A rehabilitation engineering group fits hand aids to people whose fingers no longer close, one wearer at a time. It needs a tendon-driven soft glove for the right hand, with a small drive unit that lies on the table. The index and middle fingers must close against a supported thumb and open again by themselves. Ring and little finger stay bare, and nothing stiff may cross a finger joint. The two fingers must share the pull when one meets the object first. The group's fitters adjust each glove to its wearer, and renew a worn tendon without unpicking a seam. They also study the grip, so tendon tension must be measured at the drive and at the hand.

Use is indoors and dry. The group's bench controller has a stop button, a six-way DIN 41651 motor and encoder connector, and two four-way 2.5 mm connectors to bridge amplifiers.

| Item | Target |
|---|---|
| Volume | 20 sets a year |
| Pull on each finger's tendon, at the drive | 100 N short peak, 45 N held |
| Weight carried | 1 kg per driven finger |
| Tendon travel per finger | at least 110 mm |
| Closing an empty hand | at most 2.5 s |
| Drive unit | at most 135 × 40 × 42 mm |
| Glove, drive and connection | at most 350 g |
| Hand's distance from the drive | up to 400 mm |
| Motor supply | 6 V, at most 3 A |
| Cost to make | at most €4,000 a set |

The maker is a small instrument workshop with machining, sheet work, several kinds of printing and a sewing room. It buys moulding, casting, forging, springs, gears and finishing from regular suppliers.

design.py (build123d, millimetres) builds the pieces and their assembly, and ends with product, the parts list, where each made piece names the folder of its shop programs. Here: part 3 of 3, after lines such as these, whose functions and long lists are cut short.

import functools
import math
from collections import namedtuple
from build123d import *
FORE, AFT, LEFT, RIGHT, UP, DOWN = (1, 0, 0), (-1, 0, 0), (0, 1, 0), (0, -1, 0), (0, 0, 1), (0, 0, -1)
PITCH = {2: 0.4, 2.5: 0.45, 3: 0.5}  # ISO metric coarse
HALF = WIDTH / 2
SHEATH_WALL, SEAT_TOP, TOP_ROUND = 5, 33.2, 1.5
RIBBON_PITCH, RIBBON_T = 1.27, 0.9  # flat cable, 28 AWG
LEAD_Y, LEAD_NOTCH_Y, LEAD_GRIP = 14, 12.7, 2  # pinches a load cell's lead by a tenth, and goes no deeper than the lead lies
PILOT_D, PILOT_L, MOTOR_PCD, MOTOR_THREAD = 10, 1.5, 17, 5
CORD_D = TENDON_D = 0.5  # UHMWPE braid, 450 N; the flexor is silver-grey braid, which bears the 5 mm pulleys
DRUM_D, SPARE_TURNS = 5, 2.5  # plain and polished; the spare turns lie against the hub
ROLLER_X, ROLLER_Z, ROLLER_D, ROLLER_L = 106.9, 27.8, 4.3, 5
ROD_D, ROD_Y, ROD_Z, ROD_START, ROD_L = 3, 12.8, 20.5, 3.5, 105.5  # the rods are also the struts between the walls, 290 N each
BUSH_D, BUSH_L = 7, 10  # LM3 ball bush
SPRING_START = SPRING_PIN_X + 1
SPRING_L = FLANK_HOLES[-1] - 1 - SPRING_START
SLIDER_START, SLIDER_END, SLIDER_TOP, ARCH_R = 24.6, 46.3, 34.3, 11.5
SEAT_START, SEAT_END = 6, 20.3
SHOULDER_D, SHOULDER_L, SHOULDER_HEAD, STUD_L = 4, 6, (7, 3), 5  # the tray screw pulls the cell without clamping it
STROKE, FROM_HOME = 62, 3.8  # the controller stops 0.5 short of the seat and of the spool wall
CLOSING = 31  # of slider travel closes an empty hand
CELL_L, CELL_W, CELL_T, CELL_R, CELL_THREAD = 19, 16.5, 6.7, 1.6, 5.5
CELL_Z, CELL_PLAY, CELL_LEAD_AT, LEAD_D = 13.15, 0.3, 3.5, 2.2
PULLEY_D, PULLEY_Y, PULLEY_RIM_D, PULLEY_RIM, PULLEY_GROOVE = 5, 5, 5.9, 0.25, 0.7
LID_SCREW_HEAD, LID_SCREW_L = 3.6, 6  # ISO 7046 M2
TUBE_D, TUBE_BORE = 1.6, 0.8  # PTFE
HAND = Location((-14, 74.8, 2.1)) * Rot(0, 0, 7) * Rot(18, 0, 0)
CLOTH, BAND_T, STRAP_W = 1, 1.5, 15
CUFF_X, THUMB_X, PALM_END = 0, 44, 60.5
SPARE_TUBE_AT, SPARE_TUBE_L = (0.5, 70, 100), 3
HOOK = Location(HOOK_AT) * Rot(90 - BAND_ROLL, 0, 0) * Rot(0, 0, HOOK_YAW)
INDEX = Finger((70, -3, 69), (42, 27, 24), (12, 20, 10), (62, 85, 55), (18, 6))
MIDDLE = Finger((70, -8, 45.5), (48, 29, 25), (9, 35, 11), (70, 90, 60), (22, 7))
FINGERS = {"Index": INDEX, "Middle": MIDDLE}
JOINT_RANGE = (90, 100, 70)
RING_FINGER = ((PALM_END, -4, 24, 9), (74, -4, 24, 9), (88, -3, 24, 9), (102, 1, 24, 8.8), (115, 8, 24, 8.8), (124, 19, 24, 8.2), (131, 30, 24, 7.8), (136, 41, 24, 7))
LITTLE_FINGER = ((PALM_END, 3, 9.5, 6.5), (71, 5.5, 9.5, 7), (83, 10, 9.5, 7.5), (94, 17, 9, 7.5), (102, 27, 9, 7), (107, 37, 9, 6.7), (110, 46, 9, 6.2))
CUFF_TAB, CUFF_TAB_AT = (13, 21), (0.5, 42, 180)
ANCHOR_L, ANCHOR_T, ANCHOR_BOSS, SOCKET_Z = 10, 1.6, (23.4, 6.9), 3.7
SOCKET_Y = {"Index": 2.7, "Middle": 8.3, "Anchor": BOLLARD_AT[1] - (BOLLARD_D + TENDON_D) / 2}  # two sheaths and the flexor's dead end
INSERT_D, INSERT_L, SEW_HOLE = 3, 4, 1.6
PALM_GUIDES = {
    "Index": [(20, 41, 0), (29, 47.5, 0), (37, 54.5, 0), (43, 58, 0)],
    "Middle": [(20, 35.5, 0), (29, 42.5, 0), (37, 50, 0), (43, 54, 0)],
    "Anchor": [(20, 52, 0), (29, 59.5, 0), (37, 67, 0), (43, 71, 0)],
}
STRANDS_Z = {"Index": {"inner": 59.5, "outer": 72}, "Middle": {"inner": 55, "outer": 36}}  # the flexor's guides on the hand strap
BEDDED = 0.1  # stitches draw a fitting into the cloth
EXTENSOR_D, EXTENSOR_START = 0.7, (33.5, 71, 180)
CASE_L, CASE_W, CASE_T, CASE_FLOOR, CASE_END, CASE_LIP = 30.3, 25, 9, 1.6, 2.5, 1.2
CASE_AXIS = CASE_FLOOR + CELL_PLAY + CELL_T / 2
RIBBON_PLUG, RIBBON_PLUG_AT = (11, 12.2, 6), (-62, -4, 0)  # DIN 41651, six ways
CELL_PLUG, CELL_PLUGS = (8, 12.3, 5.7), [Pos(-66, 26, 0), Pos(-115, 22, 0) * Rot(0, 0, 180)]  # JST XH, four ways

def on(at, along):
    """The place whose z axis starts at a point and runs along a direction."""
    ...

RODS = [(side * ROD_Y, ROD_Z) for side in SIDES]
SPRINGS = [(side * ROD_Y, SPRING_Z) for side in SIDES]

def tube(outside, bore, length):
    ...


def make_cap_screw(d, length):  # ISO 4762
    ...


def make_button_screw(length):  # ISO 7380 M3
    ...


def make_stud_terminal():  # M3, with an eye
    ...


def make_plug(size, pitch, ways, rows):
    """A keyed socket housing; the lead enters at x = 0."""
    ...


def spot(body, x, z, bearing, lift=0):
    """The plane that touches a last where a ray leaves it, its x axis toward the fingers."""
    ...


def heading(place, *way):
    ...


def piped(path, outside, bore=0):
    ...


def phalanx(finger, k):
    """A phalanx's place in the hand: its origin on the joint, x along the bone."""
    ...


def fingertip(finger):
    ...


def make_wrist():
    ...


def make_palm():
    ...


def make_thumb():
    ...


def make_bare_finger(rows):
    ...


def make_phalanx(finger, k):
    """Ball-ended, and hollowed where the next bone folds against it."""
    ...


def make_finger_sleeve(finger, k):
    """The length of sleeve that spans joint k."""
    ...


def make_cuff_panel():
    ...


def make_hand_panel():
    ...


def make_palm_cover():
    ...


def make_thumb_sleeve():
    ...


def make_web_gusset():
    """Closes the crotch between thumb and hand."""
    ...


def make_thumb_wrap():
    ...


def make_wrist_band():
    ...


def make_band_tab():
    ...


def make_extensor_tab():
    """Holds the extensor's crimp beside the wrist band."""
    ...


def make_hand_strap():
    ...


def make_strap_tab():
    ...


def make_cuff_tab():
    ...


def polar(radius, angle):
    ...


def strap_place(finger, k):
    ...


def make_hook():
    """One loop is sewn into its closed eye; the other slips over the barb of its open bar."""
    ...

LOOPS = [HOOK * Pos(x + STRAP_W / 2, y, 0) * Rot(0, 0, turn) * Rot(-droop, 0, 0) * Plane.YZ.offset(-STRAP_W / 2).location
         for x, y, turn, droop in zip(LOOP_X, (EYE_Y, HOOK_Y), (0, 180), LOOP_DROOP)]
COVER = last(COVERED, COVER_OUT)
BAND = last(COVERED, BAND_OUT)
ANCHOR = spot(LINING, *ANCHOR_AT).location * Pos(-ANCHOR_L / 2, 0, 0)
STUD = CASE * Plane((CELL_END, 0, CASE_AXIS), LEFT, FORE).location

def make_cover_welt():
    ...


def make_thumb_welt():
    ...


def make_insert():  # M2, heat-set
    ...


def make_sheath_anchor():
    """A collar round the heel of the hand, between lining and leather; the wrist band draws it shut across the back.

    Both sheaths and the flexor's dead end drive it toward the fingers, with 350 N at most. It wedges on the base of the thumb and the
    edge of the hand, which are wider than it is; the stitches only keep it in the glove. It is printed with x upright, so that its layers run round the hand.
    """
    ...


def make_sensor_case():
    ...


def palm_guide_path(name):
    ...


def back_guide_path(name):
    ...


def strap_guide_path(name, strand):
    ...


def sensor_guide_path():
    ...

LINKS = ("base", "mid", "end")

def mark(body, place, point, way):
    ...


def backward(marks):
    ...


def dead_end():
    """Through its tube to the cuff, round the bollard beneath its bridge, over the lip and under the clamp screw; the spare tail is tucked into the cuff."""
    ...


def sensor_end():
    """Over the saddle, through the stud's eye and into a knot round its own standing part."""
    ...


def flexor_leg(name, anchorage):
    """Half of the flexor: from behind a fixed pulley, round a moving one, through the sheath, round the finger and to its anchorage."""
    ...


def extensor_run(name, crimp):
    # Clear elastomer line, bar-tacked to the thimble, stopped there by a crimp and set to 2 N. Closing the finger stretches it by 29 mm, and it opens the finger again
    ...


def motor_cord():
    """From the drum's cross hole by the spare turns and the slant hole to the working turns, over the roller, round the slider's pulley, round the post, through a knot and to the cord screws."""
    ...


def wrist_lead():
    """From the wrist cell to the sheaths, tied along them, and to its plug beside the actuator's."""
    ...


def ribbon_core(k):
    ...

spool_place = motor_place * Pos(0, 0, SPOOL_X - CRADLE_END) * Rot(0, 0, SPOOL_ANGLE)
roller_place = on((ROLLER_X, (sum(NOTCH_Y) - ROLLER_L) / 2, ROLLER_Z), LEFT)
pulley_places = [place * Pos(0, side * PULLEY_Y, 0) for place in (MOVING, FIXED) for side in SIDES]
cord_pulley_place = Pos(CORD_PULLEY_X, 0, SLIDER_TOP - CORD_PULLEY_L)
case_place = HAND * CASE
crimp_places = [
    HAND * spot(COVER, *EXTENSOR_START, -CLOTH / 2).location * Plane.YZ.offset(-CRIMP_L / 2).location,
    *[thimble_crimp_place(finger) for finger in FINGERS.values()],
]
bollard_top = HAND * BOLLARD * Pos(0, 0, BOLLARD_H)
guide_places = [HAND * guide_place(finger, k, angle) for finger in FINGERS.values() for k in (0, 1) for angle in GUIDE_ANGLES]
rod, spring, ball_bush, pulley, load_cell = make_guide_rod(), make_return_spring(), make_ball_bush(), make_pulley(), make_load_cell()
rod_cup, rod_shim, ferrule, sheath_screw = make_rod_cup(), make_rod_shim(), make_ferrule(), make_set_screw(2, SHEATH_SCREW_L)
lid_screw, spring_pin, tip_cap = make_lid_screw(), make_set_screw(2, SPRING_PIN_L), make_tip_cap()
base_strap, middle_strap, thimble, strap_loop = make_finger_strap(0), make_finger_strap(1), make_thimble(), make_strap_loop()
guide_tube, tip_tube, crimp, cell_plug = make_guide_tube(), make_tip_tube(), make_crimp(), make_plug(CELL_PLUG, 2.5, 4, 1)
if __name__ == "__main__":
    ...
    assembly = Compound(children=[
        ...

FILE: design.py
        Location(RIBBON_PLUG_AT) * make_plug(RIBBON_PLUG, 2 * RIBBON_PITCH, 3, 2),  # Motor plug-1
        *[place * cell_plug for place in CELL_PLUGS],  # Load cell plug
        HAND * make_wrist(),  # Wrist-1
        HAND * make_palm(),  # Palm-1
        HAND * make_thumb(),  # Thumb-1
        HAND * make_bare_finger(RING_FINGER),  # Ring finger-1
        HAND * make_bare_finger(LITTLE_FINGER),  # Little finger-1
        HAND * phalanx(INDEX, 0) * make_phalanx(INDEX, 0),  # Index base phalanx-1
        HAND * phalanx(INDEX, 1) * make_phalanx(INDEX, 1),  # Index mid phalanx-1
        HAND * phalanx(INDEX, 2) * make_phalanx(INDEX, 2),  # Index end phalanx-1
        HAND * phalanx(MIDDLE, 0) * make_phalanx(MIDDLE, 0),  # Middle base phalanx-1
        HAND * phalanx(MIDDLE, 1) * make_phalanx(MIDDLE, 1),  # Middle mid phalanx-1
        HAND * phalanx(MIDDLE, 2) * make_phalanx(MIDDLE, 2),  # Middle end phalanx-1
        HAND * make_cuff_panel(),  # Cuff panel-1
        HAND * make_hand_panel(),  # Hand panel-1
        HAND * make_palm_cover(),  # Palm cover-1
        HAND * make_thumb_sleeve(),  # Thumb sleeve-1
        HAND * Plane.YZ.offset(THUMB_X).location * make_web_gusset(),  # Web gusset-1
        HAND * make_thumb_wrap(),  # Thumb wrap-1
        HAND * make_cover_welt(),  # Cover welt-1
        HAND * make_thumb_welt(),  # Thumb welt-1
        HAND * make_wrist_band(),  # Wrist band-1
        HAND * make_band_tab(),  # Band tab-1
        HAND * make_extensor_tab(),  # Extensor tab-1
        HAND * spot(BAND, *CUFF_TAB_AT).location * make_cuff_tab(),  # Cuff tab-1
        HAND * make_hand_strap(),  # Hand strap-1
        HAND * make_strap_tab(),  # Strap tab-1
        HAND * HOOK * make_hook(),  # Hook-1
        *[HAND * place * strap_loop for place in LOOPS],  # Strap loop
        HAND * phalanx(INDEX, 1) * make_finger_sleeve(INDEX, 0),  # Index base sleeve-1
        HAND * phalanx(INDEX, 1) * make_finger_sleeve(INDEX, 1),  # Index mid sleeve-1
        HAND * phalanx(INDEX, 1) * make_finger_sleeve(INDEX, 2),  # Index end sleeve-1
        HAND * phalanx(MIDDLE, 1) * make_finger_sleeve(MIDDLE, 0),  # Middle base sleeve-1
        HAND * phalanx(MIDDLE, 1) * make_finger_sleeve(MIDDLE, 1),  # Middle mid sleeve-1
        HAND * phalanx(MIDDLE, 1) * make_finger_sleeve(MIDDLE, 2),  # Middle end sleeve-1
        *[HAND * strap_place(finger, 0) * base_strap for finger in FINGERS.values()],  # Base strap
        *[HAND * strap_place(finger, 1) * middle_strap for finger in FINGERS.values()],  # Mid strap
        *[HAND * fingertip(finger) * thimble for finger in FINGERS.values()],  # Thimble
        *[HAND * fingertip(finger) * tip_cap for finger in FINGERS.values()],  # Tip cap
        *[HAND * fingertip(finger) * tip_tube for finger in FINGERS.values()],  # Tip tube
        *[place * guide_tube for place in guide_places],  # Guide tube
        HAND * piped(palm_guide_path("Index"), TUBE_D, TUBE_BORE),  # Index palm tube-1
        HAND * piped(palm_guide_path("Middle"), TUBE_D, TUBE_BORE),  # Middle palm tube-1
        HAND * piped(palm_guide_path("Anchor"), TUBE_D, TUBE_BORE),  # Anchor palm tube-1
        HAND * spot(COVER, *SPARE_TUBE_AT, TUBE_D / 2 - BEDDED).location * on((-CLOTH, 0, 0), FORE) * tube(TUBE_D, TUBE_BORE, SPARE_TUBE_L),  # Spare tube-1
        HAND * piped(back_guide_path("Index"), TUBE_D, TUBE_BORE),  # Index back tube-1
        HAND * piped(back_guide_path("Middle"), TUBE_D, TUBE_BORE),  # Middle back tube-1
        HAND * piped(strap_guide_path("Index", "inner"), TUBE_D, TUBE_BORE),  # Index inner tube-1
        HAND * piped(strap_guide_path("Index", "outer"), TUBE_D, TUBE_BORE),  # Index outer tube-1
        HAND * piped(strap_guide_path("Middle", "inner"), TUBE_D, TUBE_BORE),  # Middle inner tube-1
        HAND * piped(strap_guide_path("Middle", "outer"), TUBE_D, TUBE_BORE),  # Middle outer tube-1
        HAND * piped(sensor_guide_path(), TUBE_D, TUBE_BORE),  # Sensor tube-1
        HAND * make_sheath_anchor(),  # Sheath anchor-1
        *[HAND * ANCHOR * on((0, SOCKET_Y[name], SOCKET_Z), FORE) * ferrule for name in FINGERS],  # Ferrule
        bollard_top * make_insert(),  # Anchor insert-1
        bollard_top * Pos(0, 0, TENDON_D) * make_cap_screw(2, INSERT_L),  # Tendon screw-1
        case_place * make_sensor_case(),  # Sensor case-1
        case_place * Pos(CASE_END, 0, CASE_AXIS) * load_cell,  # Load cell-2
        case_place * on((0, 0, CASE_AXIS), AFT) * make_button_screw(6),  # Case screw-1
        HAND * STUD * make_stud_terminal(),  # Tendon stud-1
        *[place * crimp for place in crimp_places],  # Crimp
    ])

    def made(material, finish, *names, **more):
        return {name: {"folder": name.lower().replace(" ", "_"), "material": material, "finish": finish, **more} for name in names}

    def bought(what, material, finish, *names, **more):
        return {name: {"bought": what, "material": material, "finish": finish, **more} for name in names}

    def thread(d, start, end, male=False):
        return {"male": male, "d": d, "pitch": PITCH[d], "from": list(start), "to": list(end)}

    def copies(name, *numbers):
        return [f"{name}-{n}" for n in numbers]

    def rings(name, *numbers):
        return copies(f"{name} bearing inner", *numbers) + copies(f"{name} bearing outer", *numbers)

    def put(names, way, travel):
        return {"put": names, "from": list(way), "travel": travel}

    def hinge(name, carrier, place, **more):
        return {"name": name, "type": "hinge", "on": carrier, "moves": name, "at": list(place.position), "axis": list(heading(place, *UP)), **more}

    def cartridge_steps(kind, first):
        pulleys = (2 * first - 1, 2 * first)
        return {"group": f"{kind.lower()} cartridge", "steps": [
            {"put": [f"{kind} cartridge-1"]},
            *[put(rings("Pulley", 2 * n - 1), DOWN, 10) for n in pulleys],
            put(copies("Pulley", *pulleys), UP, 12),
            put([f"{kind} lid-1"], UP, 10),
            put(copies("Lid screw", 2 * first - 1, 2 * first), UP, 10),
            *[put(rings("Pulley", 2 * n), UP, 10) for n in pulleys],
        ]}

    gearmotor = "planetary gearmotor 22 mm, 6 V, 4 W, 69:1, 119 rpm, with magnetic encoder (Faulhaber 2224 006 SR, 22E, IE2)"
    hand = ["Wrist", "Palm", "Thumb", "Ring finger", "Little finger", *[f"{name} {link} phalanx" for name in FINGERS for link in LINKS]]
    sleeves = [f"{name} {link} sleeve" for name in FINGERS for link in LINKS]
    strap_tubes = [f"{name} {strand} tube" for name in FINGERS for strand in STRANDS_Z[name]]
    pulley_names = ["index pulley", "middle pulley", "middle idler", "index idler"]  # the idlers turn when one finger is blocked
    cloth, webbing, leather = "#14161c fabric", "#0e0f0e fabric", "#262824 leather"
    to_palm = heading(HAND, *LEFT)
    feed = math.pi * (DRUM_D + CORD_D) / 2 / 360  # mm of slider for a degree of spool
    roll = 360 / (math.pi * (PULLEY_D + CORD_D))  # degrees of pulley for a mm of slider
    rates = {"spool": 1 / feed, "roller": 720 / (math.pi * (ROLLER_D + CORD_D)), "cord pulley": -roll, "index pulley": roll, "middle pulley": -roll}
    ahead, hard_stops = STROKE - FROM_HOME, [SEAT_END - SLIDER_START, ROLLER_X - ROLLER_D / 2 - SLIDER_END]
    numbered, cord_bearings = list(enumerate(FINGERS, 1)), range(9, 13)

    product = {
        "name": "Tendon-driven soft glove with slider-tendon actuator",
        "yearly": 20,
        "pieces": {
            **made("PC", "clear", "Rear frame", "Cradle", "Motor plate", "Spool wall", "Seat", "Slider", "Sheath holder", "Ribbon clamp"),
            **made("acetal (POM)", "#6c706d plastic", "Moving cartridge", "Moving lid", "Fixed cartridge", "Fixed lid"),
            **made("LDPE", "#c8323c plastic", "Roller plug"),  # the plug gives, and spares the thin wall beside its bore
            **made("stainless steel 303", "stainless steel", "Spool", "Pulley", "Cord pulley", "Rod cup"),
            **made("phosphor bronze", "bronze", "Guide roller"),
            **made("hardened shaft steel", "ground steel", "Guide rod"),
            **made("spring steel", "steel", "Return spring"),
            **made("stainless spring steel 301", "stainless steel", "Hook", "Seat track", "Rod shim", "Sheath stop"),
            **made("PETG", "#4c524e plastic", "Sheath anchor", "Sensor case"),
            **made("PETG", "black plastic", "Tip cap"),
            **made("fabric", cloth, "Cuff panel", "Hand panel", "Web gusset", *sleeves),
            **made("fabric", webbing, "Wrist band", "Band tab", "Extensor tab", "Hand strap", "Strap tab", "Strap loop", "Base strap", "Mid strap", "Thimble"),
            **made("leather", leather, "Palm cover", "Thumb sleeve", "Thumb wrap", "Cuff tab"),
            **bought(gearmotor, "steel and plastic", "black plastic", "Gearhead", grams=18.9,
                     threads=[thread(2, polar(MOTOR_PCD / 2, a), polar(MOTOR_PCD / 2, a) - Vector(0, 0, MOTOR_THREAD)) for a in (0, 120, 240)]),
            **bought(gearmotor, "steel", "black paint", "Motor", grams=43),
            **bought(gearmotor, "plastic", "black plastic", "Encoder", grams=3),
            **bought(gearmotor, "steel", "steel", "Gearmotor shaft", grams=1.4),
            **bought("miniature S-beam load cell 445 N, 5 V bridge, M3 (Futek LSB200)", "steel and aluminium", "#d2a92c paint", "Load cell", grams=9,
                     threads=[thread(3, (0, 0, 0), (CELL_THREAD, 0, 0)), thread(3, (CELL_L, 0, 0), (CELL_L - CELL_THREAD, 0, 0))]),
            **bought("ball bearing 684, 4 x 9 x 2.5, open, play MC5", "bearing steel", "steel", "Spool bearing inner", "Spool bearing outer"),
            **bought("ball bearing MR117, 7 x 11 x 2.5, open, play MC5", "bearing steel", "steel", "Hub bearing inner", "Hub bearing outer"),
            **bought("ball bearing 692, 2 x 6 x 2.3, open, play MC5", "bearing steel", "steel", "Seat bearing inner", "Seat bearing outer"),
            **bought("hardened dowel pin 2 m6 x 16, steel, ISO 8734", "bearing steel", "ground steel", "Roller pin"),
            **bought("hardened dowel pin 2 m6 x 10, steel, ISO 8734", "bearing steel", "ground steel", "Frame dowel", "Seat axle", "Cord post"),
            **bought("wrapped dry bush 2 x 3.5 x 5, PTFE on bronze on steel, 140 MPa (DU)", "steel", "tin", "Roller bush"),
            **bought("ball bearing MR85, 5 x 8 x 2, open, play MC5", "bearing steel", "steel", "Pulley bearing inner", "Pulley bearing outer"),
            **bought("linear ball bush 3 x 7 x 10, standard, 69 N", "bearing steel", "ground steel", "Ball bush", grams=1.4),
            **bought("Bowden sheath, close-wound stainless flat-wire coil 3 x 2", "stainless steel 304", "stainless steel", "Index sheath", "Middle sheath", flexible=True),
            **bought("PTFE tube 1.6 x 0.8, cut to length", "PTFE", "#b4c0d2 plastic", "Guide tube", "Tip tube", "Sensor tube", "Anchor palm tube", "Spare tube",
                     *[f"{name} {kind}" for name in FINGERS for kind in ("liner", "palm tube", "back tube", "inner tube", "outer tube")], flexible=True),
            **bought("round leather cord 1 mm, cut to length", "leather", leather, "Cover welt", "Thumb welt"),
            **bought("Bowden ferrule, 4 across, for a 3 mm sheath", "brass", "nickel", "Ferrule"),
            **bought("hexagon anchor stud M3 with a polished cross hole", "stainless steel 304", "stainless steel", "Tendon stud", threads=[thread(3, (0, 0, 0), (0, 0, -STUD_L), True)]),
            **bought("shoulder screw 4 x 6, thread M3 x 5", "stainless steel 304", "stainless steel", "Tray screw",
                     threads=[thread(3, (0, 0, -SHOULDER_L), (0, 0, -SHOULDER_L - STUD_L), True)]),
            **bought("copper crimp sleeve for 0.5 to 0.7 wire", "copper", "tin", "Crimp"),
            **bought("IDC socket plug 2 x 3, DIN 41651, keyed, 3 A", "PBT", "grey plastic", "Motor plug", grams=1),
            **bought("JST XH plug, 4 ways, keyed", "PA6", "white plastic", "Load cell plug", grams=0.6),
            **bought("jointed dummy hand, adult right, for the wearer", "silicone", "#c8926e rubber", *hand, prop=True),
            **bought("countersunk screw ISO 7046 M2x6", "stainless steel 304", "stainless steel", "Lid screw", "Clamp screw",
                     threads=[thread(2, (0, 0, 1 - LID_SCREW_HEAD / 2), (0, 0, -LID_SCREW_L), True)]),
            "Frame screw": {"bought": "ISO4762 M2.5x20", "finish": "stainless steel"},
            "Motor screw": {"bought": "ISO4762 M2x8", "finish": "stainless steel"},
            "Holder screw": {"bought": "ISO4762 M2x8", "finish": "stainless steel"},
            "Cord screw": {"bought": "ISO4762 M2x6", "finish": "stainless steel"},
            "Tendon screw": {"bought": "ISO4762 M2x4", "finish": "stainless steel"},
            "Cell screw": {"bought": "ISO7380 M3x8", "finish": "stainless steel"},
            "Case screw": {"bought": "ISO7380 M3x6", "finish": "stainless steel"},
            "Anchor insert": {"bought": "INSERT M2x4"},
            "Sheath screw": {"bought": "ISO4026 M2x4", "finish": "stainless steel"},
            "Spring screw": {"bought": "ISO4026 M2x8", "finish": "blackened steel"},
            "Spool set screw": {"bought": "ISO4026 M2.5x2.5", "finish": "blackened steel"},  # with a nylon locking patch
        },
        "bodies": {
            "frame": ["Rear frame-1"],
            "spool": ["Gearmotor shaft-1", "Spool-1", "Spool set screw-1", "Spool bearing inner-1", "Hub bearing inner-1"],
            "roller": ["Guide roller-1", "Roller bush-1"],
            "slider": ["Slider-1", "Moving cartridge-1", "Moving lid-1", *copies("Lid screw", 1, 2), *copies("Ball bush", 1, 2), *copies("Spring screw", 3, 4),
                       *copies("Pulley bearing outer", *range(1, 5), *cord_bearings)],
            "cord pulley": ["Cord pulley-1", *copies("Pulley bearing inner", *cord_bearings)],
            **{name: [f"Pulley-{n}", *copies("Pulley bearing inner", 2 * n - 1, 2 * n)] for n, name in enumerate(pulley_names, 1)},
            **{f"{name.lower()} base": [f"{name} base phalanx-1", f"{name} base sleeve-1", f"Base strap-{n}", *copies("Guide tube", *range(6 * n - 5, 6 * n - 2))] for n, name in numbered},
            **{f"{name.lower()} mid": [f"{name} mid phalanx-1", f"{name} mid sleeve-1", f"Mid strap-{n}", *copies("Guide tube", *range(6 * n - 2, 6 * n + 1))] for n, name in numbered},
            **{f"{name.lower()} end": [f"{name} end phalanx-1", f"{name} end sleeve-1", f"Thimble-{n}", f"Tip tube-{n}", f"Tip cap-{n}", f"Crimp-{n + 1}"] for n, name in numbered},
        },
        "joins": [
            *[[f"{name} bearing inner-1", "Spool-1", "press"] for name in ("Spool", "Hub")],  # the outer rings slide into their seats
            ["Roller bush-1", "Guide roller-1", "press"],
            ["Roller plug-1", "Spool wall-1", "press"],
            ["Cord post-1", "Spool wall-1", "tie"],  # by the cord, which the return springs keep taut
            ["Sheath stop-1", "Sheath holder-1", "glue"],
            *[[f"Frame dowel-{n}", "Cradle-1", "press"] for n in range(1, 5)],
            *[[f"Seat axle-{n}", f"{housing}-1", "glue"] for n, housing in enumerate(("Rear frame", "Seat", "Seat"), 1)],
            *[[f"Seat bearing inner-{n}", f"Seat axle-{axle}", "press"] for n, axle in enumerate((1, 1, 2, 3), 1)],
            *[[f"Seat track-{n}", f"{bed}-1", "glue"] for n, bed in enumerate(("Seat", "Rear frame", "Rear frame"), 1)],  # epoxy
            ["Anchor insert-1", "Sheath anchor-1", "press"],  # knurled and melted in
            *[[f"Ferrule-{n}", f"{name} sheath-1", "crimp"] for n, name in numbered],
            *[[f"Ferrule-{n}", "Sheath anchor-1", "glue"] for n in (1, 2)],
            *[[f"Ball bush-{n}", "Slider-1", "press"] for n in (1, 2)],
            *[[f"Pulley bearing inner-{n}", f"Pulley-{(n + 1) // 2}", "press"] for n in range(1, 9)],
            *[[f"Pulley bearing inner-{n}", "Cord pulley-1", "press"] for n in cord_bearings],
            *[[f"Pulley bearing outer-{n}", f"{housing}-1", "press"]
              for n, housing in enumerate(["Moving cartridge", "Moving lid"] * 2 + ["Fixed cartridge", "Fixed lid"] * 2 + ["Slider"] * 4, 1)],
            ["Moving cartridge-1", "Slider-1", "rests"],  # both cartridges lift out; the tendon draws them against their pockets' lips
            ["Fixed cartridge-1", "Seat-1", "rests"],
            *[[f"{a}-1", f"{b}-1", "sew"] for a, b in [
                ("Hand panel", "Cuff panel"), ("Web gusset", "Cuff panel"), ("Palm cover", "Cuff panel"), ("Thumb sleeve", "Palm cover"), ("Thumb wrap", "Thumb sleeve"), ("Wrist band", "Palm cover"),
                ("Band tab", "Wrist band"), ("Extensor tab", "Wrist band"), ("Extensor tab", "Palm cover"), ("Cuff tab", "Wrist band"), ("Hand strap", "Hand panel"), ("Strap tab", "Hand strap"),
                ("Sheath anchor", "Cuff panel"), ("Sheath anchor", "Palm cover"), ("Cover welt", "Palm cover"), ("Thumb welt", "Thumb sleeve"),
                ("Sensor case", "Wrist band"), ("Sensor tube", "Wrist band"), ("Spare tube", "Palm cover"), *[(f"{name} palm tube", "Palm cover") for name in PALM_GUIDES],
                *[(f"{name} back tube", "Hand panel") for name in FINGERS], *[(name, "Hand strap") for name in strap_tubes]]],
            *[[f"Strap loop-{n}", "Hand strap-1", "sew"] for n in (1, 2)],
            ["Hook-1", "Strap loop-1", "tie"],  # the loop is sewn shut through the hook's eye and can swing on it
            ["Crimp-1", "Extensor tab-1", "tie"],
            *[[f"{part}-{n}", f"{name} {link} sleeve-1", "sew"] for n, name in numbered for part, link in zip(("Base strap", "Mid strap", "Thimble"), LINKS)],
            *[[f"{name} {link} sleeve-1", f"{name} {LINKS[k - 1]} sleeve-1" if k else "Hand panel-1", "sew"] for name in FINGERS for k, link in enumerate(LINKS)],
            *[[f"{part}-{n}", f"{name} {link} sleeve-1", "sew"] for n, name in numbered for part, link in zip(("Base strap", "Mid strap"), LINKS[1:])],
            *[[f"{part}-{n}", f"Thimble-{n}", "sew"] for n in (1, 2) for part in ("Tip tube", "Tip cap")],
            *[[f"Guide tube-{k + 1}", f"{('Base', 'Mid')[k // 3 % 2]} strap-{k // 6 + 1}", "sew"] for k in range(12)],
        ],
        "joints": [
            hinge("spool", "frame", on(spool_place.position, AFT), range=[-FROM_HOME / feed, ahead / feed]),
            hinge("roller", "frame", roller_place),
            {"name": "slider", "type": "slide", "on": "frame", "moves": "slider", "at": [SLIDER_END, 0, ROD_Z], "axis": list(FORE), "range": hard_stops},
            hinge("cord pulley", "slider", cord_pulley_place),
            *[hinge(name, "slider" if k < 2 else "frame", pulley_places[k]) for k, name in enumerate(pulley_names)],
            # The finger joints are the wearer's; the glove has no hinges
            *[hinge(f"{name.lower()} {link}", f"{name.lower()} {LINKS[k - 1]}" if k else "frame", HAND * phalanx(finger, k),
                    range=[-finger.angles[k], JOINT_RANGE[k] - finger.angles[k]])
              for name, finger in FINGERS.items() for k, link in enumerate(LINKS)],
        ],
        # There is no home switch. At power-up, before the cartridges go in, the controller draws the slider onto its front stop at 0.2 A (45 N)
        # and takes its zero there, unless the load cell reads a pull. At work it trips when the current is 0.3 A more than that cell accounts for
        "stops": [{"joint": "slider", "at": travel, "between": ["Slider-1", stop]} for travel, stop in zip(hard_stops, ("Seat-1", "Guide roller-1"))],
        "slings": [[f"{name} {link} sleeve-1", f"{name.lower()} {LINKS[k - 1]}" if k else "frame", f"{name.lower()} {link}"] for name in FINGERS for k, link in enumerate(LINKS)],
        "couples": [
            {"follows": "slider", "drive": "spool", "ratio": feed, "cable": True},
            # The slider takes up 4 of flexor for each 1 that it moves, and 124 close both fingers. From there on the fingers stand and the
            # tension rises; the rest of the stroke is for the give of glove and hand, and for larger hands. The controller stops on the load cells'
            # reading. A blocked joint or finger passes its share to the others; here each has a fixed ratio
            *[{"follows": f"{name.lower()} {link}", "drive": "slider", "ratio": (finger.closed[k] - finger.angles[k]) / CLOSING, "cable": True}
              for name, finger in FINGERS.items() for k, link in enumerate(LINKS)],
        ],
        # 100 N in each tendon leg is 400 N on the slider, 200 N in the cord and 0.6 N m at the spool (1.8 A): a short peak
        "drives": [{"joint": "spool", "by": ["Gearhead-1", "Gearmotor shaft-1"], "rated": 0.31, "peak": 0.81, "speed": 714}],
        "tools": [{"on": f"Thimble-{n}", "at": list((HAND * fingertip(FINGERS[name])).position), "payload_kg": 1} for n, name in numbered],
        "springs": [{"copy": f"Return spring-{n}", "from": ["frame", [SPRING_START, *where]], "to": ["slider", [SPRING_START + SPRING_L, *where]]}
                    for n, where in enumerate(SPRINGS, 1)],

        # Rails, all from the bench controller, which is left out with its fuse and the stop button that cuts the motor rail:
        #   motor 6 V, 3 A H-bridge set to 2 A (470 N on the slider, 118 N on a cord pulley bearing): ribbon cores 1 (red) and 2, motor plug
        #   encoder 5 V, 12 mA: cores 3 and 4; channels A and B to the counter input: cores 5 and 6
        #   load cells 5 V, 15 mA each: a red four-core lead and a plug each, to two bridge amplifiers
        "cables": [
            {"d": CORD_D, "finish": "#4fc0bc plastic", "through": motor_cord()},
            {"d": TENDON_D, "finish": "#c4c7c9 plastic", "through": [
                *backward(flexor_leg("Index", dead_end())),
                *flexor_leg("Middle", sensor_end())]},
            *[{"d": EXTENSOR_D, "finish": "#cfd4d6 plastic", "through": extensor_run(name, crimp_places[0])} for name in FINGERS],
            *[{"d": RIBBON_T, "finish": "#9aa088 plastic" if k else "#b0202c plastic", "through": ribbon_core(k)} for k in range(6)],
            {"d": LEAD_D, "finish": "#d0202c rubber", "through": [
                mark("frame", Location(), (SHEATH_WALL + CELL_LEAD_AT, CELL_W / 2, CELL_Z), LEFT),
                mark("frame", Location(), (SHEATH_WALL, LEAD_Y, CELL_Z), (-1, 0.55, 0)),
                mark("frame", Location(), (0, HALF - LEAD_D, CELL_Z), (-1, 0.05, 0)),
                mark("frame", Location(), (-30, HALF, CELL_Z - 2), (-1, 0.1, -0.15)),
                mark("frame", CELL_PLUGS[0], (0, 0, CELL_PLUG[2] / 2), AFT)]},
            {"d": LEAD_D, "finish": "#d0202c rubber", "through": wrist_lead()},
        ],
        "order": [
            {"put": ["Rear frame-1"]},
            put(["Load cell-1"], FORE, 40),
            put(["Cell screw-1"], AFT, 15),
            put(["Seat axle-1"], LEFT, 12),
            put(rings("Seat", 1), RIGHT, 6),
            put(rings("Seat", 2), LEFT, 6),
            put(copies("Seat track", 2, 3), UP, 10),
            put(copies("Rod cup", 1, 2), FORE, 10),
            {"group": "seat", "steps": [
                {"put": ["Seat-1"]},
                put(["Seat track-1"], UP, 18),
                *[put(rings("Seat", n), FORE, 10) for n in (3, 4)],
                put(["Seat axle-2"], RIGHT, 14),
                put(["Seat axle-3"], LEFT, 14),
            ]},
            put(["@seat"], FORE, 40),
            put(["Tray screw-1"], FORE, 20),
            {"group": "drive", "steps": [
                {"put": ["Gearhead-1", "Motor-1", "Encoder-1", "Gearmotor shaft-1"]},
                put(["Motor plate-1"], FORE, 15),
                put(copies("Motor screw", 1, 2, 3), FORE, 15),
                {"group": "spool", "steps": [{"put": ["Spool-1"]}, put(rings("Hub", 1), AFT, 8), put(rings("Spool", 1), FORE, 8)]},
                put(["@spool"], FORE, 15),
                put(["Spool set screw-1"], heading(spool_place, *FORE), 15),
                {"group": "cradle", "steps": [{"put": ["Cradle-1"]}, put(copies("Frame dowel", 1, 2), AFT, 12), put(copies("Frame dowel", 3, 4), FORE, 12)]},
                put(["@cradle"], AFT, 70),
            ]},
            put(["@drive"], FORE, 20),
            put(copies("Frame screw", 1, 2), AFT, 50),
            put(["Ribbon clamp-1"], DOWN, 10),
            put(copies("Clamp screw", 1, 2), DOWN, 12),
            put(copies("Guide rod", 1, 2), FORE, 115),
            {"group": "slider", "steps": [
                {"put": ["Slider-1"]},
                put(copies("Ball bush", 1, 2), FORE, 15),
                *[put(rings("Pulley", n), UP, 14) for n in cord_bearings[:2]],
                put(["Cord pulley-1"], UP, 14),  # pressed against an anvil under the inner rings
                *[put(rings("Pulley", n), UP, 14) for n in cord_bearings[2:]],
                put(copies("Return spring", 1, 2), AFT, 15),  # slack; the floor of each bore stops the eye on its screw's line
                put(["Spring screw-3"], RIGHT, 12),
                put(["Spring screw-4"], LEFT, 12),
            ]},
            put(["@slider"], FORE, 115),
            put(["Spring screw-1"], RIGHT, 12),  # a wire hook through the sheath wall's bore draws each free eye back onto its screw's line
            put(["Spring screw-2"], LEFT, 12),
            {"group": "wall", "steps": [
                {"put": ["Spool wall-1"]},
                {"group": "roller", "steps": [{"put": ["Guide roller-1"]}, put(["Roller bush-1"], RIGHT, 8)]},
                put(["@roller"], UP, 15),
                put(["Roller pin-1"], LEFT, 25),
                put(["Roller plug-1"], LEFT, 15),
                put(copies("Rod shim", 1, 2), AFT, 12),
                put(copies("Rod cup", 3, 4), AFT, 12),
            ]},
            put(["@wall"], FORE, 20),  # the cord is on the drum by now, and led up through the wall
            put(copies("Frame screw", 3, 4, 5, 6), FORE, 30),
            put(["Cord post-1"], FORE, 20),  # with the cord tied to it
            put(copies("Cord screw", 1, 2), UP, 12),
            {"group": "holder", "steps": [{"put": ["Sheath holder-1"]}, put(["Sheath stop-1"], FORE, 5)]},
            put(["@holder"], AFT, 10),
            put(copies("Holder screw", 1, 2), AFT, 15),
            put(["Motor plug-1", *copies("Load cell plug", 1, 2)], AFT, 15),  # they come fitted to their leads
            put([f"{name}-1" for name in hand], UP, 60),
            {"put": ["Cuff panel-1"], "in_place": "opened"},
            {"group": "anchor", "steps": [{"put": ["Sheath anchor-1"]}, put(["Anchor insert-1"], heading(bollard_top, *UP), 6)]},
            put(["@anchor"], heading(HAND, -1, 0.12, -0.1), 50),
            *[{"put": [f"{name}-1"], "in_place": "opened"} for name in (*sleeves, "Hand panel", "Web gusset", "Thumb sleeve")],
            *[{"put": [f"{name} palm tube-1"], "in_place": "threaded"} for name in PALM_GUIDES],
            *[{"put": [f"{name} back tube-1"], "in_place": "threaded"} for name in FINGERS],
            {"put": ["Palm cover-1"], "in_place": "opened"},
            put(["Crimp-1"], -to_palm, 15),
            *[{"put": [f"{name}-1"], "in_place": "wound"} for name in ("Thumb wrap", "Cover welt", "Thumb welt", "Wrist band", "Hand strap", "Strap tab")],
            put(["Cuff tab-1", "Band tab-1", "Extensor tab-1"], -to_palm, 15),
            put(["Hook-1"], heading(HAND * HOOK, *UP), 20),
            {"put": copies("Strap loop", 1, 2), "in_place": "wound"},
            *[{"put": [copy], "in_place": "wound"} for copy in copies("Base strap", 1, 2) + copies("Mid strap", 1, 2)],
            {"put": copies("Guide tube", *range(1, 13)), "in_place": "threaded"},
            *[put([f"{part}-{n}"], heading(HAND * fingertip(FINGERS[name]), *FORE), 25) for n, name in numbered for part in ("Tip cap", "Tip tube", "Thimble")],
            *[put([f"Crimp-{n + 1}"], heading(crimp_places[n], *LEFT), 8) for n in (1, 2)],
            {"group": "sensor", "steps": [
                {"put": ["Load cell-2"]},
                put(["Tendon stud-1"], heading(case_place, *FORE), 10),
            ]},
            put(["Sensor case-1"], heading(case_place, *UP), 15),
            put(["@sensor"], heading(case_place, *UP), 15),
            put(["Case screw-1"], heading(case_place, *AFT), 8),
            *[{"put": [f"{name}-1"], "in_place": "threaded"} for name in (*strap_tubes, "Sensor tube", "Spare tube")],
            put(copies("Ferrule", 1, 2), heading(HAND * ANCHOR, *AFT), 12),  # they go in crimped on their sheaths
            *[{"put": [f"{name} {kind}-1"], "in_place": "threaded"} for name in FINGERS for kind in ("sheath", "liner")],
            # The flexor comes last, and is renewed the same way: its middle is laid into the cartridges before their lids go on, and a wire leader
            # draws each bare end through a sheath and the finished glove. One end is tied to the tendon stud in the open sensor case
            cartridge_steps("Moving", 1),
            put(["@moving cartridge"], UP, 15),
            cartridge_steps("Fixed", 2),
            put(["@fixed cartridge"], UP, 15),
            put(copies("Sheath screw", 1, 2), DOWN, 10),
            put(["Tendon screw-1"], heading(bollard_top, *UP), 10),  # clamps the other end, with the slider home and the wearer's fingers as straight as they go
        ],
        "show": [{"move": {joint: rate * travel for joint, rate in rates.items()}, "seconds": seconds} for travel, seconds in ((-FROM_HOME, 0.6), (CLOSING, 3), (0, 2.6))],
        "tolerances": {"Slider": {"features": [{"at": [SLIDER_END - BUSH_L / 2, *where], "size": "H6"} for where in RODS]}},
        "stands": False,
        "mounted": ["Wrist-1"],  # the wearer's arm carries the glove; the actuator lies on the table
        "spec": {
            "grams": 252,
            "volts": 6,
            "loads": [{"joint": "spool", "newton_metres": 0.6}, {"joint": "slider", "newtons": 400}],
            "work": [{"drive": "spool", "by": "motor", "out": "slider", "travel": STROKE, "newtons": 400, "rated": 807}],
        },
    }
